Owners of homebuilt light aircraft tire of holding the wings level on long flights. They need an autopilot roll servo with a crank output, which works the aileron lever on command from a panel instrument.

The pilot must always win. He can overpower the servo by hand, and still can, with more effort, if whatever normally yields has seized. When power or the command pulses stop, the ailerons must come free in any attitude, even under load.

The servo sits in a dry bay, hot or cold, with vibration. At the yearly inspection, override torque and travel are adjusted with the linkage attached. Supply is 14 V (12 V at least); commands are 5 V pulses of 1 to 2 ms at 50 Hz.

The mounting face has four M3 threads in two rows 125.4 mm apart. The threads in each row are 50.8 mm apart, and the left row lies 12.2 mm further back. The aileron lever pivots 37 mm left of the left row and 66 mm above the face. Its 3.1 mm hole is 56 mm from that pivot, and its rear face is 35 mm ahead of the foremost thread. The aircraft's control stops take the pilot's full push. Ahead of the mounting face, the space below its level is free.

This is a middle-priced product. The maker is a small avionics firm with its own electronics bench and the usual outside machining, sheet-metal, casting, moulding, gear and finishing suppliers.

| Target | Value |
|---|---|
| Output torque, and where it yields | 3.4 N m |
| Output speed | at least 25°/s |
| Stroke, chosen at installation | shortest at most 45 mm, longest at least 55 mm |
| Side load at the output | 222 N |
| Length over mounting, depth, height | 150 × 85 × 75 mm |
| Crank standing out in front | at most 30 mm |
| Mass | 650 g |
| Running power; fuse | 17 W; 4 A |
| Yearly volume | 400 |

The designer's answer:

**What the pilot's hand and the lever ask**

1. *Stroke and crank.* Stops at ±50° with rod holes at radii of 25.4 to 40.6 mm give strokes of 2 × 25.4 × sin 50° = 38.9 mm to 62.3 mm. A rod of 75 mm between eyes lets the crank hang straight down while the lever's hole lies within 7° of straight below its pivot.

2. *Worst rod load with a sound clutch.* At mid travel the inner hole gives 3.4 / 0.0254 = 134 N. At the left stop the rod passes only 11.9 mm from the crank axis, so the same torque puts 3.4 / 0.0119 = about 290 N into it. That load sizes crank, shaft and bushes.

**Three ways to let go**

3. *Normal override: a dry slip clutch on the crank shaft.* Back-driving the motor would mean turning about 1,570:1 of gearing, which no pilot should rely on. The output gear runs between two phenolic washers, 30 mm outside and 17.2 mm inside. Seven disc springs press with about 485 N, so 2 × 0.3 × 485 × 11.8 mm = 3.4 N m. A locknut sets the torque. The washers lie sunk in the gear, whose rim keeps tooth grease away.

4. *Loss of power: the gears part.* An electromagnetic clutch with one face of the same radius would need 3.4 / (0.3 × 0.0118) = 960 N, held all flight. Instead the idler rides in a rocker that swings about the motor shaft, so the first mesh never opens. A solenoid holds the rocker up on a 72 mm lever. A return spring of about 7 N on an 11 mm horn pulls it down in any attitude. After a 5° drop the teeth stand 0.30 mm clear.

5. *Where the idler sits.* The angle at the idler between motor and crank is 70°. The two tangential forces then cancel about the pivot: 176 N × 2.5 mm against 60 N × 7.2 mm. Of the tooth forces, only the separating one then loads the solenoid, alike in both directions.

6. *Teeth that want to leave.* The parting pair is cut at 25° and shifted to work at 27.9°. At 3.4 N m the flanks press with 3.4 / 0.01704 = 200 N, of which 93 N pushes them apart. With an arm of 20.3 mm that is 1.9 N m on the rocker. Teeth of 20° would hold more easily but slide out less surely.

7. *Seized clutch: the solenoid gives way.* The plunger lifts through a spring preloaded to 45 N. Rated torque asks 1.9 / 0.072 = 26 N, plus about 1.5 N for return spring and weight. Above 52 N the plunger leaves its seat and the gears part. The spring also lets the plunger travel 0.3 mm further after the rocker has met its limit post, so the post can't keep it off its pole.

**Torque, speed and feedback**

8. *Drive.* A bought 12 V gearmotor gives 0.7 N m at 40 rpm. Gears of 18:36 and 12:47 make 7.83:1. With 80 % efficiency the crank could get 0.7 × 7.83 × 0.8 = 4.4 N m, so the clutch slips before the motor stalls. Speed is 240 / 7.83 = 30.6°/s. Power gears are case-hardened 16MnCr5, hobbed, with ground bores.

9. *Position.* A continuous-turn potentiometer is driven by nylon gears of 50 and 36 teeth from the shaft's tail. It reads the crank side of the clutch, so a slip loses no position. The large gear's set screw bears on a round shaft, which lets neutral be set anywhere.

10. *Electronics.* One board compares each pulse with a timer set by the potentiometer. It regulates coil current, so the pull is the same hot or cold and down to 12 V. It drops the solenoid 70 ms after the last pulse.

**A box that keeps gear centres**

11. *Frame.* A die casting would hold the bearings well, but 400 a year won't pay for its tool; milling from solid wastes most of the block. The chassis is 2 mm 5052 sheet, laser-cut and folded, with its seats reamed after folding. Three turned pillars place a flat bulkhead 24.5 mm behind the front wall. A slotted brace ties it to the floor afterwards without pulling it out of line. The crank's stops are tapped sleeves on studs, which are clinched into the front wall flush from behind, 3.6 mm clear of the output gear. Screws that fill clinch nuts there would end 2.1 mm before it. One 4 mm longer, or one refitted without its sleeve, would reach the teeth, and a gear locked that way would hold the ailerons after the power is cut.

12. *Shaft and bushes.* The 303 shaft runs in bronze bushes with centres 28.5 mm apart. The rod pulls 20.6 mm ahead of the front one, which carries at most 290 × 49.1 / 28.5 = 500 N while the clutch works. Over 9.5 × 5.4 mm that is 9.7 MPa, low for bronze at this speed.

13. *Motor mounting.* The can passes through the bulkhead to a 3 mm plate on three spacers. Its front boss also carries the rocker's rear bush, so motor and rocker share one axis.

14. *Lid.* It is 0.8 mm painted sheet. Its front window is open at the bottom, so it lifts off with crank and rod in place.

**Making 400 a year**

- Laser-cut: lid, chassis, plates, brace, rocker, crank arm and stop plate. Bores that set gear or shaft positions are reamed in jigs.
- Turned from bar: shaft, hub, bushes, pillars, studs and sleeves. Each bush has seat and bore cut in one chucking.
- Bought: gearmotor, solenoid, potentiometer, rod ends, disc springs, locknuts, connectors and screws.

**Wires**

- Three lead wires enter through a grommet in the right wall. A P-clip on its own stud takes the pull.
- Motor, solenoid and potentiometer each have a keyed plug on the board.

**Assembly and yearly service**

1. Press nuts, studs and front bush into the chassis; screw on pillars, pivot stud, limit post and stops.
2. Stack the clutch on the shaft and feed it through the front bush from behind.
3. Build motor, rocker, link spring and solenoid onto the bulkhead. Slide this unit onto the pillars and fasten it.
4. Set the solenoid's overtravel in its slots, hook in the return spring and fit the brace.
5. Fit the thrust washer and the crank with its rod, then pin the hub.
6. Fit feedback gears, potentiometer, board and lead. Set neutral, range and clutch, grease the steel gears and close the lid.

Each year the lid comes off, the clutch torque is checked at the crank and reset at the nut, travel is reset at the board's range trimmer, and the teeth are greased.

**Check against the brief**

| Target | Verdict |
|---|---|
| 3.4 N m, yielding there | met by calculation; each clutch is set by measurement, since friction varies |
| 25°/s | met, 30.6°/s at the motor's rated speed |
| Stroke | met, 38.9 and 62.3 mm between stops |
| 222 N side load | bushes met (315 N at the front, under the rod case); mounting feet to be tested |
| Size | met, 135.4 × 76 × 68.2 mm; at the outer hole the rod end hangs 3 mm below the mounting face, in free space |
| Crank in front | met, 24.8 mm to the rod's screw head |
| 650 g | missed, about 745 g estimated |
| 17 W, 4 A | 17 W missed by estimate: motor 8.4 W and coil 6 W make 14.4 W before amplifier losses, but the 1.3 A expected at most while running is 18.2 W at 14 V. The motor's current limit must come down from 0.94 A, and the draw is then to be tested; fuse to be tested, with an estimated 2.2 A while engaging |
| Release on lost power or pulses | to be tested under load |
| Override with a seized clutch | to be tested; estimated 4.8 to 8 N m. At the left stop that puts up to 8 / 0.0119 = 672 N into the rod; whether its M3 screw, the crank and the shaft bear this must be worked out before release |
| Adjustment with linkage attached | met; the lid lifts off past crank and rod, and bares the range trimmer and the clutch nut, which has an 8 mm gap for a spanner |
| Mounting threads and aileron lever | met; the rod ends tilt 4° of the 8° they allow |
| Heat, cold, vibration, 12 V supply | to be tested |
| 400 a year, middle price | processes suit the volume; not costed yet, which must be done before the price is set |

**What I accept, and what must change**

- The steel gears, motor and solenoid put the mass over budget. To lose 95 g, a lighter gearmotor must be sought before release, but even one with nothing to spare needs 3.4 / 4.4 × 25 / 30.6 = 63 % of the power and, at the same weight per watt, sheds only about 55 of 152 g. Lid, chassis and steel parts must lose the other 40 g; whether they can has to be worked out.
- The motor's current limit, still 0.94 A in the model that follows, must come down to meet 17 W, but must leave the motor the 3.4 / (7.83 × 0.8) = 0.54 N m that the crank's rated torque asks.
- The link spring holds the mesh with a margin of 1.65 without tooth friction, but an estimated 1.3 with the worst friction. A spring of more than 52 N would pull the plunger off its seat.
- The plunger seats on its 1.4 A starting current, not on the 1 A holding current. After an overload release, power must be cycled.
- Clutch wear of 0.1 mm costs about 5 % of the torque, hence the yearly check.
- The hold of the stops' clinched studs against the crank's blows must be tested before release.

The model that follows still has the present gearmotor, sheet and steel parts. If lighter ones don't save enough, can you accept up to 745 g?

design.py (build123d, millimetres) builds the pieces and their assembly, and ends with product, the parts list, where each made piece names the folder of its shop programs. Its other words: bodies: what moves as one, the first standing still; joins: how the copies of a body hold; joints: a tree, each at 0 in the pose drawn; after: joints that move first; holds_by: the pair that keeps a setting, or hand, or load; stops: copies that meet at the end of a range; loops: pins that close a linkage; couples: gears, screws, belts and cables; followers: pushed along until they touch; springs: their two ends; cables: drawn only; order: each copy with the way it comes from, and how far; show: about six seconds of the product at work; stands: false if it is held, hung or bolted down; mounted: what a wall, door or bench holds; hosted: borne by the machine named in part_of; part_of: the larger machine; yearly: how many are made in a year; spec: the ratings, loads, sizes and flows of such a product; drives: what moves each axis; tools: tool points with their payload. Part 1 of 3:

FILE: design.py
"""Aircraft autopilot roll servo with crank arm, slip clutch and solenoid engagement, 14 V."""

from math import acos, asin, atan2, cos, degrees, hypot, pi, radians, sin, tan

from build123d import *


def polar(radius, angle, centre=(0, 0)):
    return centre[0] + radius * cos(radians(angle)), centre[1] + radius * sin(radians(angle))


M3, M3_CORE, M3_CLEAR, M3_WIDE, CLINCH_HOLE = 3, 2.5, 3.4, 3.8, 4.2
M25, M25_CORE, M25_CLEAR = 2.5, 2.05, 2.7
WASHER_T, NUT_H, COUNTERSINK = 0.5, 2.4, 6.72  # ISO 7089, ISO 4032 and ISO 10642, M3
WIDE_WASHER = (3.2, 11.1, 1)  # ANSI B18.22.1 type B wide, No. 4: bore, outside, thickness
PLAY, PRESS, EDGE = 0.06, 0.04, 0.3  # running fits, pressed bushes, lead-in chamfers
PIN_PRESS, GROUND_PRESS, FOLD_PLAY = 0.03, 0.02, 0.25  # pressed pins, pressed ground seats, end play at each folded cheek

LENGTH, DEPTH, HEIGHT = 114, 76, 68
LID_T, LID_R, LID_SEAM, LID_RELIEF, LID_FOOT = 0.8, 0.8, 0.2, 0.5, 0.3
WINDOW_HALF, WINDOW_TOP_HALF, WINDOW_SHOULDER, WINDOW_TOP = 22.5, 13, 46.5, 57.5
WINDOW_STEP_X, WINDOW_STEP_Z = 82, 33.5
LID_HOLE_D, TOP_HOLE_PITCH, TOP_HOLE_PAIRS, SKIRT_HOLE = 2.5, 34, [(LENGTH / 2, 70), (25.5, 7)], (69, 60)
LID_SCREW_YS, LID_SCREW_Z = (18.3, 69.1), 8.5
LABEL_SIZE, LABEL_T, LABEL_R, LABEL_AT = (44.5, 12.7), 0.15, 3, (79.5, 10.5)

# Chassis
SHEET, SHEET_R = 2, 2
BEND = SHEET + SHEET_R
SIDE_X, SIDE_H = LID_T, 20  # side flanges for the lid's screws
WALL_Y, WALL_TOP, WALL_HALF, WALL_ROOT_HALF, WALL_WING_Z = 3, 66.5, 53, 40, 13
FOOT_W, FOOT_OUT, FOOT_YS, FOOT_HOLE_OUT, FOOT_HOLE_D = 10, 10.7, (6.5, 57.3), 5.7, 3.7
# The left end repeats the feet and lid screws of the right end, turned half round
FOOT_HOLES = [(-FOOT_HOLE_OUT, DEPTH - y) for y in FOOT_YS] + [(LENGTH + FOOT_HOLE_OUT, y) for y in FOOT_YS]
LID_SCREWS = [(False, DEPTH - y) for y in LID_SCREW_YS] + [(True, y) for y in LID_SCREW_YS]
FLOOR_HOLE_D, FLOOR_HOLES = 28, [(24, 56), (55, 57), (85, 26)]  # lightening holes, which the aircraft's mounting face closes
GROMMET_Y, GROMMET_Z, GROMMET_D, GROMMET_GROOVE, GROMMET_BORE, GROMMET_LIP = 27.5, 12, 12.7, 8, 4, 2

# Output shaft, hub, crank arm and stops
AXIS = (38, 44)  # x and z of the output shaft
POSE, TRAVEL = 28, 50  # crank's angle from straight down, and its travel to each side
SHAFT_D, SHAFT_TIP_Y = 9.5, -24
SHAFT_SHOULDER_Y, NUT_THREAD, NUT_PITCH, THREAD_YS, TAIL_D, SHAFT_END_Y = 14.5, 7.94, 1.058, (18.5, 29), 6.35, 49  # 5/16-24 UNF
ARM_Y, ARM_T, ARM_R, ARM_TIP, ARM_TIP_W = -9, 3, 16, 44, 7.4
ARM_HOLE_R, ARM_HOLE_PITCH, ARM_HOLES, ARM_HOLE_D, ARM_SCREW_R = 25.4, 5.08, 4, 3.1, 11.3
BOSS_D, BOSS_L, HUB_FLANGE_D, HUB_FLANGE_T, HUB_PILOT_D = 17.5, 8, 28.6, 3, 14
CROSS_PIN_D, HUB_PIN_Y, HUB_PIN_TURN = 3, -14.3, 45
STOP_R, STOP_D, STOP_L, STOP_FLATS, STOP_FLAT_L = 19, 6, 7.5, 5, 3  # tapped sleeves on studs clinched in flush from behind, so that no screw can reach the output gear's teeth
STOP_PLATE_T, STOP_DISC_R, STOP_LOBE_R, STOP_TAB_R = 1.5, 12.5, 3.4, 21
STOP_TAB_HALF = 90 - TRAVEL - degrees(asin(STOP_D / 2 / STOP_R))
BEARING_PLATE = (48, 31)
STOPS = [(AXIS[0] + side * STOP_R, AXIS[1]) for side in (-1, 1)]

# Shaft bushes
FRONT_BUSH_D, FRONT_BUSH_L, BUSH_COLLAR, END_FLOAT, HUB_FLOAT = 12, 5, (16, 1), 0.1, 0.3
REAR_BUSH_D, REAR_BUSH_COLLAR = 10, (12, 2)
THRUST_WASHER = (9.7, 15.9, 0.8)
BUSH_END_Y = WALL_Y + SHEET - FRONT_BUSH_L
HUB_Y = BUSH_END_Y - THRUST_WASHER[2] - HUB_FLOAT

# Slip clutch, dry: 2 faces x 0.3 x 485 N x 11.8 mm = 3.4 N m. The nut sets the springs from 0 to 800 N, by 8 % a flat; 0.1 of wear costs 5 %
# The flange's hexagon ends 0.6 inside the pressure washer, so the springs still press thin or worn friction washers
CLUTCH_D, CLUTCH_FLANGE_T, CLUTCH_NOSE, SLEEVE_D, SLEEVE_L, SLEEVE_FLATS, SLEEVE_FLAT_L = 30, 2, (15, 0.8), 17, 5.6, 12, 1.8
FRICTION_T, PRESSURE_T, LOOSE, CROSS_PIN_L = 1, 1.8, 0.2, 16
GEAR_RECESS = (31, 1.3)  # the friction faces lie sunk in the output gear, whose rim keeps the teeth's grease from them
DISC_SPRING, DISC_FITTED, DISC_COUNT = (8.2, 16, 0.7), 0.91, 7  # 1.15 high when free, all in series
LOCKNUT_FLATS, LOCKNUT_H, LOCKNUT_COLLAR = 12.7, 6.4, 1.9  # AN364-524

# Power gears, 7.8:1. Their teeth and the idler's pin are greased at assembly and at each yearly inspection
MODULE, PRESSURE_ANGLE, BACKLASH = 0.8, 20, 0.06
# The pair that parts is hobbed at 25 degrees and shifted to work at 28, so its flanks slide out of mesh under load even when dry. Its teeth are topped to lands of 0.38
RELEASE_ANGLE, PINION_SHIFT, GEAR_SHIFT, PINION_TIP_D, GEAR_TIP_D, SECOND_CENTRES = 25, 0.3, 0.49, 11.4, 39.9, 24.2
MOTOR_TEETH, WHEEL_TEETH, PINION_TEETH, GEAR_TEETH = 18, 36, 12, 47
GEAR_W, PINION_W, WHEEL_W, MOTOR_PINION_W = 5, 6, 3, 4
PINION_NECK_D, WHEEL_SEAT_D, WHEEL_SEAT_L, MOTOR_HUB = 7.8, 7, 3.1, (11, 5.5)
CLUTCH_Y = WALL_Y + SHEET + BUSH_COLLAR[1] + END_FLOAT
FRICTION_Y = CLUTCH_Y + CLUTCH_NOSE[1] + CLUTCH_FLANGE_T
GEAR_Y = FRICTION_Y + FRICTION_T - GEAR_RECESS[1]
PRESSURE_Y = GEAR_Y + GEAR_W - GEAR_RECESS[1] + FRICTION_T
CLUTCH_PIN_Y = FRICTION_Y + EDGE + CROSS_PIN_D / 2
FIRST_CENTRES = MODULE * (MOTOR_TEETH + WHEEL_TEETH) / 2
# At this angle the tangential forces cancel on the rocker, so overload parts the gears alike in both directions.
MESH_ANGLE = 110
IDLER = polar(-SECOND_CENTRES, MESH_ANGLE, AXIS)
PIVOT = (IDLER[0] - FIRST_CENTRES, IDLER[1])

# Bulkhead and pillars. The pillars alone place the bulkhead; a brace, slotted in both legs, then ties it to the floor
PILLAR_D, PILLAR_L, SPIGOT_D, SPIGOT_L, PILLAR_THREAD = 8, 24.5, 5, 1.8, 9.5
BULKHEAD_Y = WALL_Y + SHEET + PILLAR_L
BULKHEAD_XS, BULKHEAD_BOTTOM, BULKHEAD_CORNER, BULKHEAD_NOTCH = (3.5, 107), 4, (30, 33), (59, 15)
BULKHEAD_WINDOWS = [((86, 41), (27, 36)), ((52, 29), (20, 9))]  # middle and size
BRACE_X, BRACE_W, BRACE_SLOTS, BRACE_END, BRACE_SET = 68, 13, (10.5, 18), 5, 1.2  # the slots lie so far out on foot and upright
PILLARS = [(8.5, 61), (66, 61), (66, 39)]
POT_PILLARS = [(8, 45.5), (36, 62)]

# Gearmotor: 12 V, 0.7 A, 40 rpm, 0.7 N m; with the losses of gears and bushes the crank's 3.4 N m asks about 0.54 N m of it
MOTOR_D, MOTOR_L, MOTOR_OFFSET, MOTOR_BOSS, MOTOR_TAIL, MOTOR_STUB = 30, 48, 5, (10, 5), (13, 1.5), (4, 0.7)
MOTOR_SHAFT_D, MOTOR_SHAFT_L, MOTOR_FLAT, MOTOR_SCREW_R, MOTOR_THREAD = 6, 15, 2.5, 11.5, 5
PATCH_TURN, PATCH_ARC, PATCH_L, PATCH_T, PATCH_FROM, TAG_TURNS, TAG_H = 95, 60, 10.5, 1.5, 3, (85, 105), 2
MOTOR_SCREWS = [polar(MOTOR_SCREW_R, a, (-MOTOR_OFFSET, 0)) for a in (60, 180, 300)]
MOTOR_RPM = 40
# The motor reaches through the bulkhead to a plate of its own
MOTOR_PLATE_T, MOTOR_PLATE_R, SPACER_L, MOTOR_ROOM = 3, 16, 5, 0.5
MOTOR_Y = BULKHEAD_Y - SPACER_L
SPACERS = [(7.5, 37.5), (35, 9), (50, 9)]

# Rocker, in its own frame: the pivot is the origin and the tail lies along x
ROCKER_T, ROCKER_R, ROCKER_Y, ROCKER_GAP = 1.5, 1.5, 20.8, 11
ROCKER_W = ROCKER_GAP + 2 * ROCKER_T
CHEEK_HALF, LEVER, WEB_FROM, REAR_CHEEK_L, TONGUE_HALF, TONGUE_HOLE, GEAR_ROOM = 5, 72, 37.5, 61.5, 6.5, 9, 20.4  # the web runs from the idler wheel to the link, against twist
WEB_TOP = CHEEK_HALF + ROCKER_R + ROCKER_T
FRONT_EYE_R, REAR_EYE_R, HORN, HORN_R, HORN_HOLE = 6, 8.5, 11, 3, 2
LIMIT, LIMIT_WINDOW_W, LIMIT_RIM, LIMIT_POST_L = (61.5, -6.8), 7.6, 2.2, 6  # the post reaches far past the cheek, which leans rearward when the link pulls
PIN_D, PIN_HEAD, PIN_GROOVE, PIN_TIP = 4, (6, 0.8), (3.2, 0.65), 0.8  # groove for a DIN 6799 E-clip, size 3.2
DROP = 5
STUD_D, STUD_L, STUD_COLLAR = 6, 3.2, (9, 1)
FRONT_PIVOT_BUSH, REAR_PIVOT_BUSH = (8, 2.3, 10, 0.5), (12, 1.5, 14, 0.5)  # seat and its length, collar and its length
PIVOT_PLAY, PIVOT_PRESS, REAR_PIVOT_BORE = 0.14, 0.03, 10.1  # pressing closes these thin bushes by 0.025 and leaves over 0.1 of play
SPRING_D, SPRING_WIRE, SPRING_TOP, ANCHOR_D, ANCHOR_L, ANCHOR_GROOVE = 4, 0.5, 54, 4, 3.5, (2, 1.2)
SPRING_Y = ROCKER_Y - ROCKER_W + ROCKER_T / 2

# Solenoid: 6 ohm. The board regulates its current, so its pull is the same hot or cold and from 12 V up
# It starts at 1.4 A with 3.7 N against 1.5 N of return spring and weight, and holds at 1 A with 52 N, seated on its pole
SOLENOID_Z, SOLENOID_H, SOLENOID_W, YOKE_T, YOKE_Y, COIL_D, COIL_TAG = 31, 35, 26, 3, 13.5, 20.5, (4.5, 4, 10)
PLUNGER_D, PLUNGER_L, PLUNGER_THREAD, SEATED_PULL = 10, 26, 9, 52
SOLENOID_SCREWS, SOLENOID_SET = [(-9.5, 8), (9.5, 27)], 1.6  # the screws sit in slots, which set the overtravel
PLUNGER_X, PLUNGER_Y = PIVOT[0] + LEVER, WALL_Y + SHEET + YOKE_Y
# The plunger lifts the rocker through a preloaded spring and goes on to its seat after the rocker has met the limit post.
# The spring's 45 N hold the mesh while the clutch slips. With a seized clutch the teeth pull the plunger off its seat, and the gears part.
# The overtravel is set with a feeler between the seated plunger and the rocker's tongue
OVERTRAVEL, LINK_SPRING_D, LINK_SPRING_WIRE, LINK_SPRING_L, LINK_D, LINK_FLANGE, LINK_SPIGOT = 0.3, 9.4, 1.1, 14.5, 5, (10, 1), (6.6, 2)
# The spring is caged: its collar butts against the plunger, and the tongue lies loose between the two, free to tilt and drop. The collar's bore lets it tilt with the tongue in an overload
COLLAR_FLANGE, COLLAR_NECK_D, COLLAR_BORE, TONGUE_PLAY = (12, 1), 7, 5.3, 1.2
PLUNGER_Z = PIVOT[1] + WEB_TOP + TONGUE_PLAY + OVERTRAVEL
COLLAR_Z = PIVOT[1] + WEB_TOP - ROCKER_T - COLLAR_FLANGE[1]
LINK_SPRING_Z = COLLAR_Z - LINK_SPRING_L
STROKE = OVERTRAVEL + TONGUE_PLAY + WEB_TOP * (1 - 1 / cos(radians(DROP))) + (LEVER - PLUNGER_D / 2) * tan(radians(DROP))

# Feedback: a 22 mm potentiometer with a 3/8-32 bush and a flatted 1/4 in shaft
FINE_MODULE, FINE_BACKLASH, FEEDBACK_TEETH, POT_TEETH = 0.5, 0.08, 50, 36
# Each nylon gear is pressed on the knurl of a metal hub, which takes the set screw. The output shaft's tail is round, so that neutral can be set by turning the large gear
FINE_W, FINE_HUB, FINE_Y, FINE_SEAT_D, KNURL_PRESS, POT_FLAT = 3.2, (14.3, 6.3), 48, 10, 0.08, 2.4
POT_D, POT_L, POT_BUSH, POT_PITCH, POT_SHAFT_L, POT_NUT = 22, 9, (9.5, 9.5), 0.794, 19, (12.7, 2.4)
POT_TERMINALS, POT_TERMINAL, POT_LUG = [(3.7, 3.2), (0, 0), (3.7, -3.2)], (2, 3), (-8.5, 1.6)
POT_TURN, POT_SEAT, POT_ROTOR = 150, 9.6, (16, 3, 2)  # the rotor: diameter, thickness, depth behind the face
POT = polar(FINE_MODULE * (FEEDBACK_TEETH + POT_TEETH) / 2, POT_TURN, AXIS)
POT_PLATE_Y = BULKHEAD_Y + SHEET + PILLAR_L

# Board, centred on its own origin
BOARD_SIZE, BOARD_T, BOARD_R, BOARD_AT, BOARD_PITCH, BOARD_HOLE, STANDOFF_L = (54, 50), 1.6, 2, (80, 41), (46, 42), 3.2, 10
BOARD_Y = BULKHEAD_Y + STANDOFF_L
BOARD_SCREWS = [(BOARD_AT[0] + i * BOARD_PITCH[0] / 2, BOARD_AT[1] + j * BOARD_PITCH[1] / 2) for i in (-1, 1) for j in (-1, 1)]
# JST sockets: poles, pitch, width, depth, height, the pins' distance from the middle, place on the board
LEAD_SOCKET = (3, 3.96, 11.8, 8.5, 10.9, 0.55, (-5, -19.5))
MOTOR_SOCKET = (2, 2.5, 7.4, 5.75, 7, 0.5, (12, -20))
SOLENOID_SOCKET = (2, 2, 5.9, 4.5, 6, 0.55, (-22, -13.5))
POT_SOCKET = (3, 2.5, 9.9, 5.75, 7, 0.5, (20, 12))
SOCKET_WALL, SOCKET_FLOOR, PLUG_GRIP, KEY_W, CAVITY, LEAD_PIN_HOLE = 0.7, 2, 2.8, 1.6, (1.6, 2), 1.7

# Pushrod and rod ends (1/8 in ball, 6-32 UNC shank)
ROD_CENTRES, ROD_DROP, ROD_SKEW, ROD_L, ROD_FLATS = 75, 6, 4, 49, 6.35
ROD_FROM = (ROD_CENTRES - ROD_L) / 2
ROD_THREAD, ROD_PITCH, ROD_CORE, ROD_TAP_DEPTH, ROD_DRILL_DEPTH = 3.5, 0.794, 2.7, 16, 19
EYE_D, EYE_W, BALL_D, BALL_W, BALL_BORE, EYE_REACH, EYE_NECK, JAM_NUT = 12.7, 4.75, 7.9, 6.35, 3.05, 23.8, 9.5, (7.9, 2.8)  # the thread begins beyond the neck
LEVER_T, LEVER_W, LEVER_CORNER, LEVER_L, LEVER_LEAN = 3, 30, 12, 90, 10  # the aircraft's aileron lever, which the servo works
LEVER_HOLE, LEVER_BORE = (9, -55), 8  # the rod's hole, from the lever's pivot
MOUNT_Z = 23  # height of the aircraft's mounting face, from which all heights here count
CRANK_PIN = polar(ARM_HOLE_R, POSE - 90, AXIS)
BALL_Y = ARM_Y - ARM_T - NUT_H - BALL_W / 2

# Lead
WIRE_D, SIGNAL_D, INNER_WIRE_D, TWIST_R, TWIST_PITCH = 1.5, 1.3, 1.1, 0.9, 12
CLIP_BORE, CLIP_T, CLIP_W, CLIP_REACH, CLIP_STUD = 3, 0.9, 6.4, 7, (103.5, 56)  # the clip is narrower than the three wires
FLOOR_STUDS = [(BRACE_X, BULKHEAD_Y + SHEET + BRACE_SLOTS[0]), CLIP_STUD]
PLUG_SIZE, PLUG_PITCH, PLUG_CAVITY, PLUG_AT, PLUG_LEAN = (13, 6, 12), 3.7, (2.8, 5), (145, 4.5, -8), 15

# Turned pieces as steps of (diameter, length), from the rear face forward; the spring anchor's run from the front rearward, the link's and the collar's from below upward
SHAFT_STEPS = [(TAIL_D - PLAY, SHAFT_END_Y - THREAD_YS[1]), (NUT_THREAD, THREAD_YS[1] - SHAFT_SHOULDER_Y), (SHAFT_D - PLAY, SHAFT_SHOULDER_Y - SHAFT_TIP_Y)]
HUB_STEPS = [(HUB_PILOT_D, HUB_Y - ARM_Y - HUB_FLANGE_T), (HUB_FLANGE_D, HUB_FLANGE_T), (BOSS_D - PLAY, BOSS_L)]
CLUTCH_FLANGE_STEPS = [(SLEEVE_D - PLAY, SLEEVE_L), (CLUTCH_D, CLUTCH_FLANGE_T), CLUTCH_NOSE]
FRONT_BUSH_STEPS = [BUSH_COLLAR, (FRONT_BUSH_D + PRESS, FRONT_BUSH_L)]
REAR_BUSH_STEPS = [REAR_BUSH_COLLAR, (REAR_BUSH_D + PRESS, SHEET)]
FRONT_PIVOT_BUSH_STEPS = [(FRONT_PIVOT_BUSH[0] + PIVOT_PRESS, FRONT_PIVOT_BUSH[1]), FRONT_PIVOT_BUSH[2:]]
REAR_PIVOT_BUSH_STEPS = [REAR_PIVOT_BUSH[2:], (REAR_PIVOT_BUSH[0] + PIVOT_PRESS, REAR_PIVOT_BUSH[1])]
PIVOT_STUD_STEPS = [(STUD_D - PIVOT_PLAY, STUD_L), STUD_COLLAR, (SPIGOT_D - PLAY, SPIGOT_L)]
LIMIT_POST_STEPS = [(STUD_D - PIVOT_PLAY, LIMIT_POST_L), *PIVOT_STUD_STEPS[1:]]
PILLAR_STEPS = [(SPIGOT_D - PLAY, SPIGOT_L), (PILLAR_D, PILLAR_L), (SPIGOT_D - PLAY, SPIGOT_L)]
SPACER_STEPS = [(SPIGOT_D - PLAY, SPIGOT_L), (PILLAR_D, SPACER_L), (SPIGOT_D - PLAY, SPIGOT_L)]
LINK_STEPS = [LINK_FLANGE, LINK_SPIGOT, (LINK_D, PLUNGER_Z - LINK_SPRING_Z - LINK_SPIGOT[1])]
COLLAR_STEPS = [COLLAR_FLANGE, (COLLAR_NECK_D, ROCKER_T + TONGUE_PLAY)]
STOP_SLEEVE_STEPS = [(STOP_D, STOP_L)]
PIN_SHANK = PIN_TIP + PIN_GROOVE[1] + ROCKER_W + FOLD_PLAY + END_FLOAT
ROCKER_PIN_STEPS = [(PIN_D - PLAY, PIN_SHANK), PIN_HEAD]
ANCHOR_STEPS = [(ANCHOR_D + PIN_PRESS, SPIGOT_L), (ANCHOR_D + 2, 1), (ANCHOR_D, ANCHOR_L)]
ANCHOR_GROOVE_Z = SPIGOT_L + SPRING_Y - WALL_Y - SHEET - ANCHOR_GROOVE[1] / 2
PINION_L = ROCKER_GAP - 2 * FOLD_PLAY


def tip_diameter(module, teeth):
    return module * (teeth + 2)


OUTPUT_GEAR_STEPS = [(GEAR_TIP_D, GEAR_W)]
IDLER_WHEEL_STEPS = [(tip_diameter(MODULE, WHEEL_TEETH), WHEEL_W)]
IDLER_PINION_STEPS = [(WHEEL_SEAT_D + GROUND_PRESS, WHEEL_SEAT_L), (PINION_NECK_D, PINION_L - WHEEL_SEAT_L - PINION_W), (PINION_TIP_D, PINION_W)]
MOTOR_PINION_STEPS = [(tip_diameter(MODULE, MOTOR_TEETH), MOTOR_PINION_W), MOTOR_HUB]
FEEDBACK_GEAR_STEPS = [(tip_diameter(FINE_MODULE, FEEDBACK_TEETH), FINE_W)]
POT_GEAR_STEPS = [(tip_diameter(FINE_MODULE, POT_TEETH), FINE_W)]
GEAR_HUB_STEPS = [(FINE_SEAT_D + KNURL_PRESS, FINE_W), FINE_HUB]
SHAFT_PIN_ZS = [SHAFT_END_Y - y for y in (CLUTCH_PIN_Y, HUB_PIN_Y)]
HUB_PIN_Z = HUB_Y - HUB_PIN_Y
CLUTCH_PIN_Z = FRICTION_Y + SLEEVE_L - CLUTCH_PIN_Y
MOTOR_SET_Z, FINE_SET_Z = MOTOR_PINION_W + MOTOR_HUB[1] / 2, FINE_W + FINE_HUB[1] / 2

UP = (Align.CENTER, Align.CENTER, Align.MIN)
DOWN = (Align.CENTER, Align.CENTER, Align.MAX)


# ---------------------------------------------------------------- shared sketches


def contour(steps, edge=EDGE):
    """The outside of a turned piece as (radius, z) from z = 0 upward, its outer corners chamfered."""
    points, z = [], 0
    radii = [0, *(d / 2 for d, _ in steps), 0]
    for (_, length), below, r, above in zip(steps, radii, radii[1:], radii[2:]):
        low, high = (min(edge, length / 4, (r - other) / 3) if other < r else 0 for other in (below, above))
        points += [(r - low, z), (r, z + low)] if low else [(r, z)]
        z += length
        points += [(r, z - high), (r - high, z)] if high else [(r, z)]
        if not low and not high and len(points) > 2 and points[-3] == points[-2]:
            points.pop(-2)
    return points


def half_section(steps, bore=0, edge=EDGE):
    """The half section of a turned piece; both mouths of the bore are chamfered."""
    outside, r = contour(steps, edge), bore / 2
    top = outside[-1][1]
    inside = [(r + edge, top), (r, top - edge), (r, edge), (r + edge, 0)] if bore else [(0, top), (0, 0)]
    with BuildSketch(Plane.XZ) as section:
        Polygon(*outside, *inside, align=None)
    return section.sketch


def tooth_gaps(module, teeth, shift=0, backlash=BACKLASH, angle=PRESSURE_ANGLE):
    """What the hob takes off a blank. One tooth is centred on x; two arcs follow each involute flank."""
    alpha, pitch = radians(angle), module * teeth / 2
    base, root, top = pitch * cos(alpha), pitch + module * (shift - 1.25), pitch + module * (shift + 1.05)
    thickness = module * (pi / 2 + 2 * shift * tan(alpha)) - backlash

    def flank(r, side):
        roll = acos(min(base / r, 1))
        half_tooth = degrees(thickness / 2 / pitch + tan(alpha) - alpha - tan(roll) + roll)
        return polar(r, 180 / teeth + side * (180 / teeth - half_tooth))

    start = max(base, root)
    radii = [start + (top - start) * (k / 4) ** 1.5 for k in range(5)]
    with BuildSketch() as gap:
        with BuildLine():
            for side in (-1, 1):
                ThreePointArc(*[flank(r, side) for r in radii[:3]])
                ThreePointArc(*[flank(r, side) for r in radii[2:]])
                if root < start:
                    Line(flank(root, side), flank(start, side))
            for r in (root, top):
                ThreePointArc(flank(r, -1), flank(r, 0), flank(r, 1))
        make_face()
    with BuildSketch() as gaps:
        with PolarLocations(0, teeth):
            add(gap.sketch)
    return gaps.sketch


def bend_section(start, outward, inward, thickness, radius):
    """The section of a right-angle bend. start lies on its centre line; outward and inward point to its two ends."""
    with BuildSketch(Plane(start, x_dir=outward, z_dir=Vector(outward).cross(Vector(inward)))) as section:
        Circle(radius + thickness)
        Circle(radius, mode=Mode.SUBTRACT)
        Rectangle(2 * (radius + thickness), 2 * (radius + thickness), align=Align.MIN, mode=Mode.INTERSECT)
    return section.sketch


def across(y):
    """The plane at depth y as seen from the front; extrusions run toward the viewer."""
    return Plane.XZ.offset(-y)


# ---------------------------------------------------------------- box

RIGHT_END = Plane.YZ.offset(LENGTH)
LEFT_END = Plane((0, DEPTH, 0), x_dir=(0, -1, 0), z_dir=(-1, 0, 0))


def make_lid():
    corner, x = LID_T + LID_R, AXIS[0]
    skirt, start = HEIGHT - corner, corner + LID_RELIEF
    with BuildPart() as lid:
        with BuildSketch(Plane.XY.offset(HEIGHT)):
            with Locations((LENGTH / 2, DEPTH / 2)):
                Rectangle(LENGTH - 2 * corner, DEPTH - 2 * start)
                Rectangle(LENGTH - 2 * start, DEPTH - 2 * corner)
            with Locations(*TOP_HOLE_PAIRS), GridLocations(TOP_HOLE_PITCH, 0, 2, 1):
                Circle(LID_HOLE_D / 2, mode=Mode.SUBTRACT)
        extrude(amount=-LID_T)
        for y, out in ((corner, -1), (DEPTH - corner, 1)):
            extrude(bend_section((start, y, skirt), (0, out, 0), (0, 0, 1), LID_T, LID_R), LENGTH - 2 * start, dir=(1, 0, 0))
        for side_x, out in ((corner, -1), (LENGTH - corner, 1)):
            extrude(bend_section((side_x, start, skirt), (out, 0, 0), (0, 0, 1), LID_T, LID_R), DEPTH - 2 * start, dir=(0, 1, 0))
        for y in (LID_T, DEPTH):
            with BuildSketch(across(y)):
                with Locations((LID_T + LID_SEAM, LID_FOOT)):
                    Rectangle(LENGTH - 2 * (LID_T + LID_SEAM), skirt - LID_FOOT, align=Align.MIN)
                if y == LID_T:  # window round the output
                    Polygon((x - WINDOW_HALF, 0), (WINDOW_STEP_X, 0), (WINDOW_STEP_X, WINDOW_STEP_Z), (x + WINDOW_HALF, WINDOW_STEP_Z),
                            (x + WINDOW_HALF, WINDOW_SHOULDER), (x + WINDOW_TOP_HALF, WINDOW_TOP), (x - WINDOW_TOP_HALF, WINDOW_TOP),
                            (x - WINDOW_HALF, WINDOW_SHOULDER), align=None, mode=Mode.SUBTRACT)
                    with Locations(SKIRT_HOLE):
                        Circle(LID_HOLE_D / 2, mode=Mode.SUBTRACT)
            extrude(amount=LID_T)
        for right, end in ((True, RIGHT_END), (False, LEFT_END)):
            with BuildSketch(end):
                with Locations((0, LID_FOOT)):
                    Rectangle(DEPTH, skirt - LID_FOOT, align=Align.MIN)
                with Locations(*[(y, 0) for y in FOOT_YS]):  # notches over the feet
                    Rectangle(FOOT_W + 3, 2 * (SHEET + LID_FOOT), mode=Mode.SUBTRACT)
                with Locations(*[(y, LID_SCREW_Z) for y in LID_SCREW_YS]):
                    Circle(M3_WIDE / 2, mode=Mode.SUBTRACT)
                if right:  # slot that closes over the grommet
                    with Locations((GROMMET_Y, 0)):
                        SlotCenterToCenter(2 * GROMMET_Z, GROMMET_GROOVE + LOOSE, rotation=90, mode=Mode.SUBTRACT)
            extrude(amount=-LID_T)
    return lid.part


def from_pivot(x, z):
    return PIVOT[0] + x, PIVOT[1] + z


ANCHOR, LIMIT_POST, MOTOR_CENTRE = (PIVOT[0] - HORN, SPRING_TOP), from_pivot(*LIMIT), from_pivot(-MOTOR_OFFSET, 0)
SOLENOID_FIXINGS = [(PLUNGER_X + x, SOLENOID_Z + z) for x, z in SOLENOID_SCREWS]


def make_chassis():
    middle, front, inset = LENGTH / 2, WALL_Y + BEND, SIDE_X + BEND
    root = middle - WALL_ROOT_HALF
    foot_edges = [y + side * FOOT_W / 2 for y in FOOT_YS for side in (-1, 1)]
    margin = foot_edges[0]
    flanges = [(foot_edges[1] + SHEET, foot_edges[2] - SHEET), (foot_edges[3] + SHEET, DEPTH - margin)]
    with BuildPart() as chassis:
        with BuildSketch() as floor:
            with Locations((middle, DEPTH / 2)):
                Rectangle(LENGTH - 2 * inset, DEPTH - 2 * margin)
                with PolarLocations(0, 2):
                    with Locations(*[(middle + FOOT_OUT, y - DEPTH / 2) for y in FOOT_YS]):
                        Rectangle(FOOT_OUT + inset, FOOT_W, align=(Align.MAX, Align.CENTER))
                    with Locations(*[(middle - inset, y - DEPTH / 2) for y in (flanges[0][0] - SHEET / 2, flanges[0][1] + SHEET / 2, flanges[1][0] - SHEET / 2)]):
                        Circle(SHEET / 2, mode=Mode.SUBTRACT)  # bend reliefs
            columns = floor.vertices().group_by(Axis.X)
            fillet(columns[0] + columns[-1], 1)
            with Locations((middle, front)):
                Rectangle(2 * (WALL_ROOT_HALF + SHEET), front, align=(Align.CENTER, Align.MAX), mode=Mode.SUBTRACT)
                with GridLocations(2 * WALL_ROOT_HALF + SHEET, 0, 2, 1):
                    Circle(SHEET / 2, mode=Mode.SUBTRACT)
            with Locations(*FOOT_HOLES):
                Circle(FOOT_HOLE_D / 2, mode=Mode.SUBTRACT)
            with Locations(*FLOOR_STUDS):
                Circle(M3 / 2, mode=Mode.SUBTRACT)
            with Locations(*FLOOR_HOLES):
                Circle(FLOOR_HOLE_D / 2, mode=Mode.SUBTRACT)
        extrude(amount=SHEET)
        for right, end in ((True, RIGHT_END), (False, LEFT_END)):
            for (y0, y1), screw_y in zip(flanges, LID_SCREW_YS):
                extrude(bend_section(end.from_local_coords((y0, BEND, -inset)), end.z_dir, (0, 0, -1), SHEET, SHEET_R), y1 - y0, dir=end.x_dir)
                with BuildSketch(end.offset(-SIDE_X)) as flange:
                    with Locations((y0, BEND)):
                        Rectangle(y1 - y0, SIDE_H - BEND, align=Align.MIN)
                    fillet(flange.vertices().group_by(Axis.Y)[-1], SHEET)
                    with Locations((screw_y, LID_SCREW_Z)):
                        Circle(CLINCH_HOLE / 2, mode=Mode.SUBTRACT)
                    if right:  # open slot for the grommet
                        with Locations((GROMMET_Y, SIDE_H)):
                            SlotCenterToCenter(2 * (SIDE_H - GROMMET_Z), GROMMET_GROOVE, rotation=90, mode=Mode.SUBTRACT)
                extrude(amount=-SHEET)
        extrude(bend_section((root, front, BEND), (0, -1, 0), (0, 0, -1), SHEET, SHEET_R), 2 * WALL_ROOT_HALF, dir=(1, 0, 0))
        with BuildSketch(across(WALL_Y + SHEET)):
            with Locations((middle, (WALL_TOP + WALL_WING_Z) / 2)):
                RectangleRounded(2 * WALL_HALF, WALL_TOP - WALL_WING_Z, SHEET)
            with Locations((root, BEND)):
                Rectangle(2 * WALL_ROOT_HALF, WALL_WING_Z - BEND, align=Align.MIN)
            for places, d in (([AXIS], FRONT_BUSH_D), ([PIVOT, LIMIT_POST, *PILLARS], SPIGOT_D), (STOPS, M3), ([ANCHOR], ANCHOR_D)):
                with Locations(*places):
                    Circle(d / 2, mode=Mode.SUBTRACT)
            with Locations(*SOLENOID_FIXINGS):
                SlotCenterToCenter(SOLENOID_SET, M3_CLEAR, rotation=90, mode=Mode.SUBTRACT)
        extrude(amount=SHEET)
    return chassis.part


def make_bearing_plate():
    with BuildPart() as plate:
        with BuildSketch():
            RectangleRounded(*BEARING_PLATE, 1)
            Circle((FRONT_BUSH_D + LOOSE) / 2, mode=Mode.SUBTRACT)
            with PolarLocations(STOP_R, 2):
                Circle(M3_CLEAR / 2, mode=Mode.SUBTRACT)
        extrude(amount=SHEET)
    return plate.part


BRACE_SCREW = (BRACE_X, SHEET + BRACE_SLOTS[1])
BULKHEAD_SEATS = [([AXIS], REAR_BUSH_D), (PILLARS + POT_PILLARS + SPACERS, SPIGOT_D), ([BRACE_SCREW, *BOARD_SCREWS], CLINCH_HOLE)]


def make_bulkhead():
    (x0, x1), (notch_x, notch_z) = BULKHEAD_XS, BULKHEAD_NOTCH
    with BuildPart() as bulkhead:
        with BuildSketch() as plate:
            Polygon((x0, BULKHEAD_CORNER[1]), (BULKHEAD_CORNER[0], BULKHEAD_BOTTOM), (notch_x, BULKHEAD_BOTTOM), (notch_x, notch_z),
                    (x1, notch_z), (x1, WALL_TOP), (x0, WALL_TOP), align=None)
            fillet(plate.vertices(), SHEET)
            with Locations(MOTOR_CENTRE):
                Circle(MOTOR_D / 2 + MOTOR_ROOM, mode=Mode.SUBTRACT)
            for at, size in BULKHEAD_WINDOWS:
                with Locations(at):
                    RectangleRounded(*size, 2 * SHEET, mode=Mode.SUBTRACT)
            for places, d in BULKHEAD_SEATS:
                with Locations(*places):
                    Circle(d / 2, mode=Mode.SUBTRACT)
        extrude(amount=SHEET)
    return bulkhead.part


def make_brace():
    with BuildPart() as brace:
        extrude(bend_section((-BRACE_W / 2, BEND, BEND), (0, -1, 0), (0, 0, -1), SHEET, SHEET_R), BRACE_W, dir=(1, 0, 0))
        for plane, slot in zip((Plane.XY, across(SHEET)), BRACE_SLOTS):
            with BuildSketch(plane) as leg:
                with Locations((0, BEND)):
                    Rectangle(BRACE_W, slot + BRACE_END - BEND, align=(Align.CENTER, Align.MIN))
                fillet(leg.vertices().group_by(Axis.Y)[-1], SHEET)
                with Locations((0, slot)):
                    SlotCenterToCenter(BRACE_SET, M3_WIDE, rotation=90, mode=Mode.SUBTRACT)
            extrude(amount=SHEET)
    return brace.part


MOTOR_PLATE_HOLES = [(x - PIVOT[0], z - PIVOT[1]) for x, z in SPACERS]


def make_motor_plate():
    centre = (-MOTOR_OFFSET, 0)
    with BuildPart() as plate:
        with BuildSketch():
            with Locations(centre):
                Circle(MOTOR_PLATE_R)
            upper, lower, outer = MOTOR_PLATE_HOLES
            for start, end in ((centre, upper), (centre, lower), (lower, outer)):
                SlotCenterPoint((Vector(start) + Vector(end)) / 2, end, 2 * SPIGOT_D)
            Circle(MOTOR_BOSS[0] / 2, mode=Mode.SUBTRACT)
            with Locations(*MOTOR_PLATE_HOLES):
                Circle(SPIGOT_D / 2, mode=Mode.SUBTRACT)
        extrude(amount=MOTOR_PLATE_T)
        with Locations(*[(*at, MOTOR_PLATE_T) for at in MOTOR_SCREWS]):
            CounterSinkHole(M3_CLEAR / 2, COUNTERSINK / 2, counter_sink_angle=90)
    return plate.part


def make_motor_spacer():
    with BuildPart() as spacer:
        revolve(half_section(SPACER_STEPS, M3 + LOOSE), Axis.Z)
    return spacer.part


POT_PLATE_HOLES = [(x - POT[0], z - POT[1]) for x, z in POT_PILLARS]


def make_pot_plate():
    with BuildPart() as plate:
        with BuildSketch():
            Circle(POT_D / 2 + 0.5)
            for x, y in POT_PLATE_HOLES:
                SlotCenterPoint((x / 2, y / 2), (x, y), PILLAR_D + 1)
            Circle(POT_SEAT / 2, mode=Mode.SUBTRACT)
            with Locations(*POT_PLATE_HOLES):
                Circle(SPIGOT_D / 2, mode=Mode.SUBTRACT)
            with Locations((0, POT_LUG[0])):
                Circle(1, mode=Mode.SUBTRACT)
        extrude(amount=SHEET)
    return plate.part


def make_pillar():
    top = PILLAR_L + 2 * SPIGOT_L
    with BuildPart() as pillar:
        revolve(half_section(PILLAR_STEPS), Axis.Z)
        Cylinder(M3_CORE / 2, top, align=UP, mode=Mode.SUBTRACT)
        with Locations((0, 0, 0), (0, 0, top)):
            Cylinder(M3 / 2, 2 * PILLAR_THREAD, mode=Mode.SUBTRACT)
    return pillar.part


def make_front_bush():
    with BuildPart() as bush:
        revolve(half_section(FRONT_BUSH_STEPS, SHAFT_D), Axis.Z)
    return bush.part


def make_rear_bush():
    with BuildPart() as bush:
        revolve(half_section(REAR_BUSH_STEPS, TAIL_D), Axis.Z)
    return bush.part


def make_stop_sleeve():
    with BuildPart() as sleeve:
        revolve(half_section(STOP_SLEEVE_STEPS, M3), Axis.Z)
        with BuildSketch(Plane.XY.offset((STOP_L - STOP_FLAT_L) / 2)):  # two flats for a spanner, midway, so that the sleeve fits either way round
            Circle(STOP_D)
            Rectangle(STOP_FLATS, 3 * STOP_D, mode=Mode.SUBTRACT)
        extrude(amount=STOP_FLAT_L, mode=Mode.SUBTRACT)
    return sleeve.part


# ---------------------------------------------------------------- output shaft and clutch


def make_output_shaft():
    with BuildPart() as shaft:
        revolve(half_section(SHAFT_STEPS), Axis.Z)
        with Locations(*[(0, 0, z) for z in SHAFT_PIN_ZS]):
            Cylinder(CROSS_PIN_D / 2, 2 * SHAFT_D, rotation=(0, 90, 0), mode=Mode.SUBTRACT)
    return shaft.part


def make_hub():
    with BuildPart() as hub:
        revolve(half_section(HUB_STEPS, SHAFT_D), Axis.Z)
        with Locations((0, 0, HUB_STEPS[0][1])), PolarLocations(ARM_SCREW_R, 4, HUB_PIN_TURN):
            Cylinder(M25 / 2, HUB_FLANGE_T, align=UP, mode=Mode.SUBTRACT)
        with Locations((0, 0, HUB_PIN_Z)):
            Cylinder(CROSS_PIN_D / 2, 2 * BOSS_D, rotation=(0, 90, 0), mode=Mode.SUBTRACT)
    return hub.part


LINK_HOLES = [(ARM_HOLE_R + k * ARM_HOLE_PITCH, 0) for k in range(ARM_HOLES)]


def make_crank_arm():
    tip = (ARM_TIP, ARM_TIP_W / 2)
    touch = degrees(atan2(tip[1], tip[0]) + acos(ARM_R / hypot(*tip)))
    with BuildPart() as arm:
        with BuildSketch() as outline:
            with BuildLine():
                CenterArc((0, 0), ARM_R, touch, 360 - 2 * touch)
                Polyline(polar(ARM_R, -touch), (tip[0], -tip[1]), tip, polar(ARM_R, touch))
            make_face()
            fillet(outline.vertices().group_by(Axis.X)[-1], 1)
            Circle(BOSS_D / 2, mode=Mode.SUBTRACT)
            with PolarLocations(ARM_SCREW_R, 4):
                Circle(M25_CLEAR / 2, mode=Mode.SUBTRACT)
            with Locations(*LINK_HOLES):
                Circle(ARM_HOLE_D / 2, mode=Mode.SUBTRACT)
        extrude(amount=ARM_T)
    return arm.part


def make_stop_plate():
    with BuildPart() as plate:
        with BuildSketch():
            with BuildLine():  # the tab that meets the stops
                CenterArc((0, 0), STOP_TAB_R, -STOP_TAB_HALF, 2 * STOP_TAB_HALF)
                Polyline(polar(STOP_TAB_R, STOP_TAB_HALF), (0, 0), polar(STOP_TAB_R, -STOP_TAB_HALF))
            make_face()
            Circle(STOP_DISC_R)
            with PolarLocations(ARM_SCREW_R, 4):
                Circle(STOP_LOBE_R)
                Circle(M25_CLEAR / 2, mode=Mode.SUBTRACT)
            Circle((HUB_PILOT_D + LOOSE) / 2, mode=Mode.SUBTRACT)
        extrude(amount=STOP_PLATE_T)
    return plate.part


def make_clutch_flange():
    with BuildPart() as flange:
        revolve(half_section(CLUTCH_FLANGE_STEPS, SHAFT_D), Axis.Z)
        with BuildSketch():  # the hexagon that keys the pressure washer
            Circle(SLEEVE_D)
            RegularPolygon((SLEEVE_FLATS - PLAY) / 2, 6, major_radius=False, mode=Mode.SUBTRACT)
        extrude(amount=SLEEVE_FLAT_L, mode=Mode.SUBTRACT)
        with Locations((0, 0, CLUTCH_PIN_Z)):
            Cylinder(CROSS_PIN_D / 2, 2 * SLEEVE_D, rotation=(0, 90, 0), mode=Mode.SUBTRACT)
    return flange.part


def make_friction_washer():
    with BuildPart() as washer:
        with BuildSketch():
            Circle(CLUTCH_D / 2)
            Circle((SLEEVE_D + LOOSE) / 2, mode=Mode.SUBTRACT)
        extrude(amount=FRICTION_T)
    return washer.part


def make_pressure_washer():
    with BuildPart() as washer:
        Cylinder(CLUTCH_D / 2, PRESSURE_T, align=UP)
        with BuildSketch():
            RegularPolygon(SLEEVE_FLATS / 2, 6, major_radius=False)
        extrude(amount=PRESSURE_T, mode=Mode.SUBTRACT)
    return washer.part


# ---------------------------------------------------------------- gears and rocker


def make_output_gear():
    with BuildPart() as gear:
        revolve(half_section(OUTPUT_GEAR_STEPS, SLEEVE_D), Axis.Z)
        with Locations((0, 0, 0), (0, 0, GEAR_W)):
            Cylinder(GEAR_RECESS[0] / 2, 2 * GEAR_RECESS[1], mode=Mode.SUBTRACT)
        with Locations(Pos(0, 0, GEAR_RECESS[1]), Location((0, 0, GEAR_W - GEAR_RECESS[1]), (180, 0, 0))):
            Cone(SLEEVE_D / 2 + EDGE, SLEEVE_D / 2, EDGE, align=UP, mode=Mode.SUBTRACT)
        extrude(tooth_gaps(MODULE, GEAR_TEETH, GEAR_SHIFT, angle=RELEASE_ANGLE), GEAR_W, mode=Mode.SUBTRACT)
    return gear.part


def make_idler_pinion():
    with BuildPart() as pinion:
        revolve(half_section(IDLER_PINION_STEPS, PIN_D), Axis.Z)
        extrude(tooth_gaps(MODULE, PINION_TEETH, PINION_SHIFT, angle=RELEASE_ANGLE), PINION_L, mode=Mode.SUBTRACT)
    return pinion.part


def make_idler_wheel():
    with BuildPart() as wheel:
        revolve(half_section(IDLER_WHEEL_STEPS, WHEEL_SEAT_D), Axis.Z)
        extrude(tooth_gaps(MODULE, WHEEL_TEETH), WHEEL_W, mode=Mode.SUBTRACT)
    return wheel.part


def make_motor_pinion():
    with BuildPart() as pinion:
        revolve(half_section(MOTOR_PINION_STEPS, MOTOR_SHAFT_D), Axis.Z)
        extrude(tooth_gaps(MODULE, MOTOR_TEETH), MOTOR_PINION_W, mode=Mode.SUBTRACT)
        with Locations(Plane.YZ * Pos(0, MOTOR_SET_Z)):
            Cylinder(M25 / 2, MOTOR_HUB[0], align=UP, mode=Mode.SUBTRACT)
    return pinion.part


def make_gear_hub():
    with BuildPart() as hub:
        revolve(half_section(GEAR_HUB_STEPS, TAIL_D), Axis.Z)
        with Locations(Plane.YZ * Pos(0, FINE_SET_Z)):
            Cylinder(M3 / 2, FINE_HUB[0], align=UP, mode=Mode.SUBTRACT)
    return hub.part


def nylon_gear(steps, teeth):
    with BuildPart() as gear:
        revolve(half_section(steps, FINE_SEAT_D), Axis.Z)
        extrude(tooth_gaps(FINE_MODULE, teeth, backlash=FINE_BACKLASH), FINE_W, mode=Mode.SUBTRACT)
    return gear.part


def make_feedback_gear():
    return nylon_gear(FEEDBACK_GEAR_STEPS, FEEDBACK_TEETH)


def make_pot_gear():
    return nylon_gear(POT_GEAR_STEPS, POT_TEETH)

def make_rocker():
    bend, tail, plunger_z = ROCKER_T + ROCKER_R, LEVER + TONGUE_HALF, ROCKER_Y - PLUNGER_Y
    dropped = Vector(LIMIT).rotate(Axis.Z, DROP)  # where the limit post then stands
    window_h, relief = STUD_D - PIVOT_PLAY + dropped.Y - LIMIT[1], LEVER - TONGUE_HALF - REAR_CHEEK_L
    with BuildPart() as rocker:
        for z, length, eye, bush in ((0, REAR_CHEEK_L, REAR_EYE_R, REAR_PIVOT_BUSH), (ROCKER_W - ROCKER_T, tail, FRONT_EYE_R, FRONT_PIVOT_BUSH)):
            with BuildSketch(Plane.XY.offset(z)) as cheek:
                Rectangle(length, 2 * CHEEK_HALF, align=(Align.MIN, Align.CENTER))
                fillet(cheek.vertices().group_by(Axis.X)[-1].sort_by(Axis.Y)[0], CHEEK_HALF)
                Circle(eye)
                if z:  # the front cheek passes under the output gear, and has the spring's horn and the window whose ends limit mesh and drop
                    with Locations((AXIS[0] - PIVOT[0], AXIS[1] - PIVOT[1])):
                        Circle(GEAR_ROOM, mode=Mode.SUBTRACT)
                    SlotCenterToCenter(2 * HORN, 2 * HORN_R)
                    with Locations((-HORN, 0)):
                        Circle(HORN_HOLE / 2, mode=Mode.SUBTRACT)
                    with Locations((Vector(LIMIT) + dropped) / 2):
                        RectangleRounded(LIMIT_WINDOW_W + 2 * LIMIT_RIM, window_h + 2 * LIMIT_RIM, 2)
                        RectangleRounded(LIMIT_WINDOW_W, window_h, 1, mode=Mode.SUBTRACT)
                Circle(bush[0] / 2, mode=Mode.SUBTRACT)
                with Locations((FIRST_CENTRES, 0)):
                    Circle(PIN_D / 2, mode=Mode.SUBTRACT)
            extrude(amount=ROCKER_T)
        for z, out, length in ((bend, -1, REAR_CHEEK_L), (ROCKER_W - bend, 1, tail)):
            extrude(bend_section((WEB_FROM, CHEEK_HALF, z), (0, 0, out), (0, 1, 0), ROCKER_T, ROCKER_R), length - WEB_FROM, dir=(1, 0, 0))
        with BuildSketch(across(WEB_TOP)) as web:  # the web ends in the tongue that the link spring lifts
            with Locations((WEB_FROM, ROCKER_W - bend)):
                Rectangle(tail - WEB_FROM, ROCKER_W - 2 * bend, align=(Align.MIN, Align.MAX))
            with Locations((LEVER, plunger_z)):
                RectangleRounded(2 * TONGUE_HALF, 2 * TONGUE_HALF, 2)
                Circle(TONGUE_HOLE / 2, mode=Mode.SUBTRACT)
            with Locations((REAR_CHEEK_L + relief / 2, bend)):
                Circle(relief / 2, mode=Mode.SUBTRACT)  # bend relief
        extrude(amount=ROCKER_T)
    return rocker.part


def make_front_pivot_bush():
    with BuildPart() as bush:
        revolve(half_section(FRONT_PIVOT_BUSH_STEPS, STUD_D), Axis.Z)
    return bush.part


def make_rear_pivot_bush():
    with BuildPart() as bush:
        revolve(half_section(REAR_PIVOT_BUSH_STEPS, REAR_PIVOT_BORE), Axis.Z)
    return bush.part


def tapped_stud(steps):
    with BuildPart() as stud:
        revolve(half_section(steps), Axis.Z)
        Cylinder(M3 / 2, sum(length for _, length in steps), align=UP, mode=Mode.SUBTRACT)
    return stud.part


def make_pivot_stud():
    return tapped_stud(PIVOT_STUD_STEPS)


def make_limit_post():
    return tapped_stud(LIMIT_POST_STEPS)


def groove(d, width, z):
    """The half section of a groove down to the diameter d."""
    with BuildSketch(Plane.XZ) as section:
        with Locations((d / 2, z)):
            Rectangle(d, width, align=Align.MIN)
    return section.sketch


def make_rocker_pin():
    with BuildPart() as pin:
        revolve(half_section(ROCKER_PIN_STEPS), Axis.Z)
        revolve(groove(*PIN_GROOVE, PIN_TIP), Axis.Z, mode=Mode.SUBTRACT)
    return pin.part


def make_spring_anchor():
    with BuildPart() as anchor:
        revolve(half_section(ANCHOR_STEPS), Axis.Z)
        revolve(groove(*ANCHOR_GROOVE, ANCHOR_GROOVE_Z), Axis.Z, mode=Mode.SUBTRACT)
    return anchor.part


SPRING_L = SPRING_TOP - PIVOT[1]


def make_return_spring():
    with BuildPart() as spring:
        Cylinder(SPRING_D / 2, SPRING_L, align=UP)
        Cylinder(SPRING_D / 2 - SPRING_WIRE, SPRING_L, align=UP, mode=Mode.SUBTRACT)
    return spring.part


def make_link_sleeve():
    with BuildPart() as sleeve:
        revolve(half_section(LINK_STEPS, M3 + LOOSE), Axis.Z)
        with Locations(Rot(180, 0, 0)):  # the screw's head lies sunk, clear of the floor when the rocker drops
            CounterSinkHole((M3 + LOOSE) / 2, COUNTERSINK / 2, counter_sink_angle=90)
    return sleeve.part


def make_link_collar():
    with BuildPart() as collar:
        revolve(half_section(COLLAR_STEPS, COLLAR_BORE), Axis.Z)
    return collar.part


def make_link_spring():
    with BuildPart() as spring:
        Cylinder(LINK_SPRING_D / 2, LINK_SPRING_L, align=UP)
        Cylinder(LINK_SPRING_D / 2 - LINK_SPRING_WIRE, LINK_SPRING_L, align=UP, mode=Mode.SUBTRACT)
    return spring.part


# ---------------------------------------------------------------- pushrod and board


def make_pushrod():
    with BuildPart() as rod:
        with BuildSketch():
            RegularPolygon(ROD_FLATS / 2, 6, major_radius=False)
        extrude(amount=ROD_L / 2)
        with BuildSketch(Plane.XZ):  # tapped 6-32 UNC
            Polygon((0, 0), (ROD_THREAD / 2, 0), (ROD_THREAD / 2, ROD_TAP_DEPTH), (ROD_CORE / 2, ROD_TAP_DEPTH), (ROD_CORE / 2, ROD_DRILL_DEPTH),
                    (0, ROD_DRILL_DEPTH + ROD_CORE / 2 / tan(radians(70))), align=None)
        revolve(axis=Axis.Z, mode=Mode.SUBTRACT)
        mirror(about=Plane.XY.offset(ROD_L / 2))
    return rod.part


def make_board():
    with BuildPart() as board:
        with BuildSketch():
            RectangleRounded(*BOARD_SIZE, BOARD_R)
            with GridLocations(*BOARD_PITCH, 2, 2):
                Circle(BOARD_HOLE / 2, mode=Mode.SUBTRACT)
            with Locations(LEAD_SOCKET[-1]), GridLocations(LEAD_SOCKET[1], 0, LEAD_SOCKET[0], 1):
                Circle(LEAD_PIN_HOLE / 2, mode=Mode.SUBTRACT)
        extrude(amount=BOARD_T)
    return board.part


# ---------------------------------------------------------------- bought units

TAG_Z = -MOTOR_L + PATCH_FROM + PATCH_L / 2
TAG_R = MOTOR_D / 2 + PATCH_T + TAG_H


def make_gearmotor():
    with BuildPart() as motor:
        with Locations((-MOTOR_OFFSET, 0)):
            Cylinder(MOTOR_D / 2, MOTOR_L, align=DOWN)
            with Locations((0, 0, -MOTOR_L)):
                Cylinder(MOTOR_TAIL[0] / 2, MOTOR_TAIL[1], align=DOWN)
                Cylinder(MOTOR_STUB[0] / 2, MOTOR_TAIL[1] + MOTOR_STUB[1], align=DOWN)
        with BuildSketch(Plane.XY.offset(PATCH_FROM - MOTOR_L)):  # terminal patch
            with BuildLine():
                ends = [polar(MOTOR_D / 2 + PATCH_T, PATCH_TURN + side * PATCH_ARC / 2, (-MOTOR_OFFSET, 0)) for side in (-1, 1)]
                CenterArc((-MOTOR_OFFSET, 0), MOTOR_D / 2 + PATCH_T, PATCH_TURN - PATCH_ARC / 2, PATCH_ARC)
                Polyline(ends[1], (-MOTOR_OFFSET, 0), ends[0])
            make_face()
        extrude(amount=PATCH_L)
        with Locations(*[Location((-MOTOR_OFFSET, 0, TAG_Z), (0, 0, a)) for a in TAG_TURNS]):
            Box(TAG_R, 0.5, 3, align=(Align.MIN, Align.CENTER, Align.CENTER))
        Cylinder((MOTOR_BOSS[0] - PLAY) / 2, MOTOR_BOSS[1], align=UP)
        Cylinder(MOTOR_SHAFT_D / 2, MOTOR_BOSS[1], align=UP, mode=Mode.SUBTRACT)
        with Locations(*MOTOR_SCREWS):
            Cylinder(M3 / 2, MOTOR_THREAD, align=DOWN, mode=Mode.SUBTRACT)
    return motor.part


def make_motor_shaft():
    with BuildPart() as shaft:
        revolve(half_section([(MOTOR_SHAFT_D - PLAY, MOTOR_SHAFT_L)]), Axis.Z)
        with Locations((MOTOR_FLAT, 0, MOTOR_BOSS[1] + 1)):
            Box(MOTOR_SHAFT_D, MOTOR_SHAFT_D, MOTOR_SHAFT_L, align=(Align.MIN, Align.CENTER, Align.MIN), mode=Mode.SUBTRACT)
    return shaft.part


COIL_TAG_X, COIL_TAG_Z = COIL_D / 2 + COIL_TAG[0], SOLENOID_H / 2


def make_solenoid():
    with BuildPart() as solenoid:
        with Locations((0, -YOKE_Y)):
            Box(SOLENOID_W, YOKE_Y + COIL_D / 2, SOLENOID_H, align=(Align.CENTER, Align.MIN, Align.MIN))
        with Locations((0, YOKE_T - YOKE_Y, YOKE_T)):
            Box(SOLENOID_W, SOLENOID_W, SOLENOID_H - 2 * YOKE_T, align=(Align.CENTER, Align.MIN, Align.MIN), mode=Mode.SUBTRACT)
        Cylinder(COIL_D / 2 - 0.2, SOLENOID_H, align=UP)
        with Locations((COIL_TAG_X, 0, COIL_TAG_Z)):
            Box(COIL_TAG[0] + 2, COIL_TAG[1] + 2, COIL_TAG[2], align=(Align.MAX, Align.CENTER, Align.CENTER))
        Cylinder(PLUNGER_D / 2 + 0.05, PLUNGER_Z + PLUNGER_L - SOLENOID_Z, align=UP, mode=Mode.SUBTRACT)
        with BuildSketch(across(YOKE_T - YOKE_Y)):
            with Locations(*SOLENOID_SCREWS):
                Circle(M3 / 2)
        extrude(amount=YOKE_T, mode=Mode.SUBTRACT)
    return solenoid.part


def make_plunger():
    with BuildPart() as plunger:
        revolve(half_section([(PLUNGER_D, PLUNGER_L)]), Axis.Z)
        Cylinder(M3 / 2, PLUNGER_THREAD, align=UP, mode=Mode.SUBTRACT)
    return plunger.part


def make_potentiometer():
    with BuildPart() as pot:
        Cylinder(POT_D / 2, POT_L, align=DOWN)
        Cylinder(POT_BUSH[0] / 2, POT_BUSH[1], align=UP)
        with Locations((0, 0, -POT_ROTOR[2])):
            Cylinder(TAIL_D / 2, POT_BUSH[1] + POT_ROTOR[2], align=UP, mode=Mode.SUBTRACT)
            Cylinder((POT_ROTOR[0] + 1) / 2, POT_ROTOR[1] + END_FLOAT, align=DOWN, mode=Mode.SUBTRACT)
        with Locations((0, POT_LUG[0])):
            Cylinder(POT_LUG[1] / 2, POT_LUG[1], align=UP)
        with Locations(*[(x, y, -POT_L) for x, y in POT_TERMINALS]):
            Cylinder(POT_TERMINAL[0] / 2, POT_TERMINAL[1], align=DOWN)
    return pot.part


def make_pot_shaft():
    with BuildPart() as shaft:
        revolve(half_section([(TAIL_D - PLAY, POT_SHAFT_L)]), Axis.Z)
        with Locations((0, 0, -POT_ROTOR[2] - END_FLOAT / 2)):
            Cylinder((TAIL_D - PLAY) / 2, 2 * POT_ROTOR[2], align=UP)
            Cylinder(POT_ROTOR[0] / 2, POT_ROTOR[1], align=DOWN)
        with Locations((POT_FLAT, 0, POT_BUSH[1] + 2)):
            Box(TAIL_D, TAIL_D, POT_SHAFT_L, align=(Align.MIN, Align.CENTER, Align.MIN), mode=Mode.SUBTRACT)
    return shaft.part


def make_rod_end():
    with BuildPart() as eye:
        Cylinder(EYE_D / 2, EYE_W)
        chamfer(eye.edges().filter_by(GeomType.CIRCLE), EDGE)
        with Locations(Plane.YZ):
            Cylinder(ROD_THREAD / 2, EYE_REACH, align=UP)
        Sphere((BALL_D + PLAY) / 2, mode=Mode.SUBTRACT)
    return eye.part


def make_rod_end_ball():
    with BuildPart() as ball:
        Sphere(BALL_D / 2)
        Box(BALL_D + 1, BALL_D + 1, BALL_W, mode=Mode.INTERSECT)
        Cylinder(BALL_BORE / 2, BALL_D, mode=Mode.SUBTRACT)
    return ball.part


def ring(bore, outside, thickness):
    with BuildPart() as washer:
        Cylinder(outside / 2, thickness, align=UP)
        Cylinder(bore / 2, thickness, align=UP, mode=Mode.SUBTRACT)
    return washer.part


def nut(thread, flats, height, collar=0):
    """A hexagon nut on z = 0; collar is the height of a locknut's nylon ring."""
    corner, bevel = flats / 2 / cos(radians(30)), 0.045 * flats
    with BuildPart() as hexagon:
        with BuildSketch():
            RegularPolygon(flats / 2, 6, major_radius=False)
        extrude(amount=height)
        with BuildSketch(Plane.XZ):
            Polygon((thread / 2, 0), (0.48 * flats, 0), (corner + 0.1, 1.5 * bevel), (corner + 0.1, height - 1.5 * bevel), (0.48 * flats, height), (thread / 2, height), align=None)
        revolve(axis=Axis.Z, mode=Mode.INTERSECT)
        if collar:
            with Locations((0, 0, height)):
                Cone(0.47 * flats, 0.41 * flats, collar, align=UP)
                Cylinder(thread / 2, collar, align=UP, mode=Mode.SUBTRACT)
    return hexagon.part
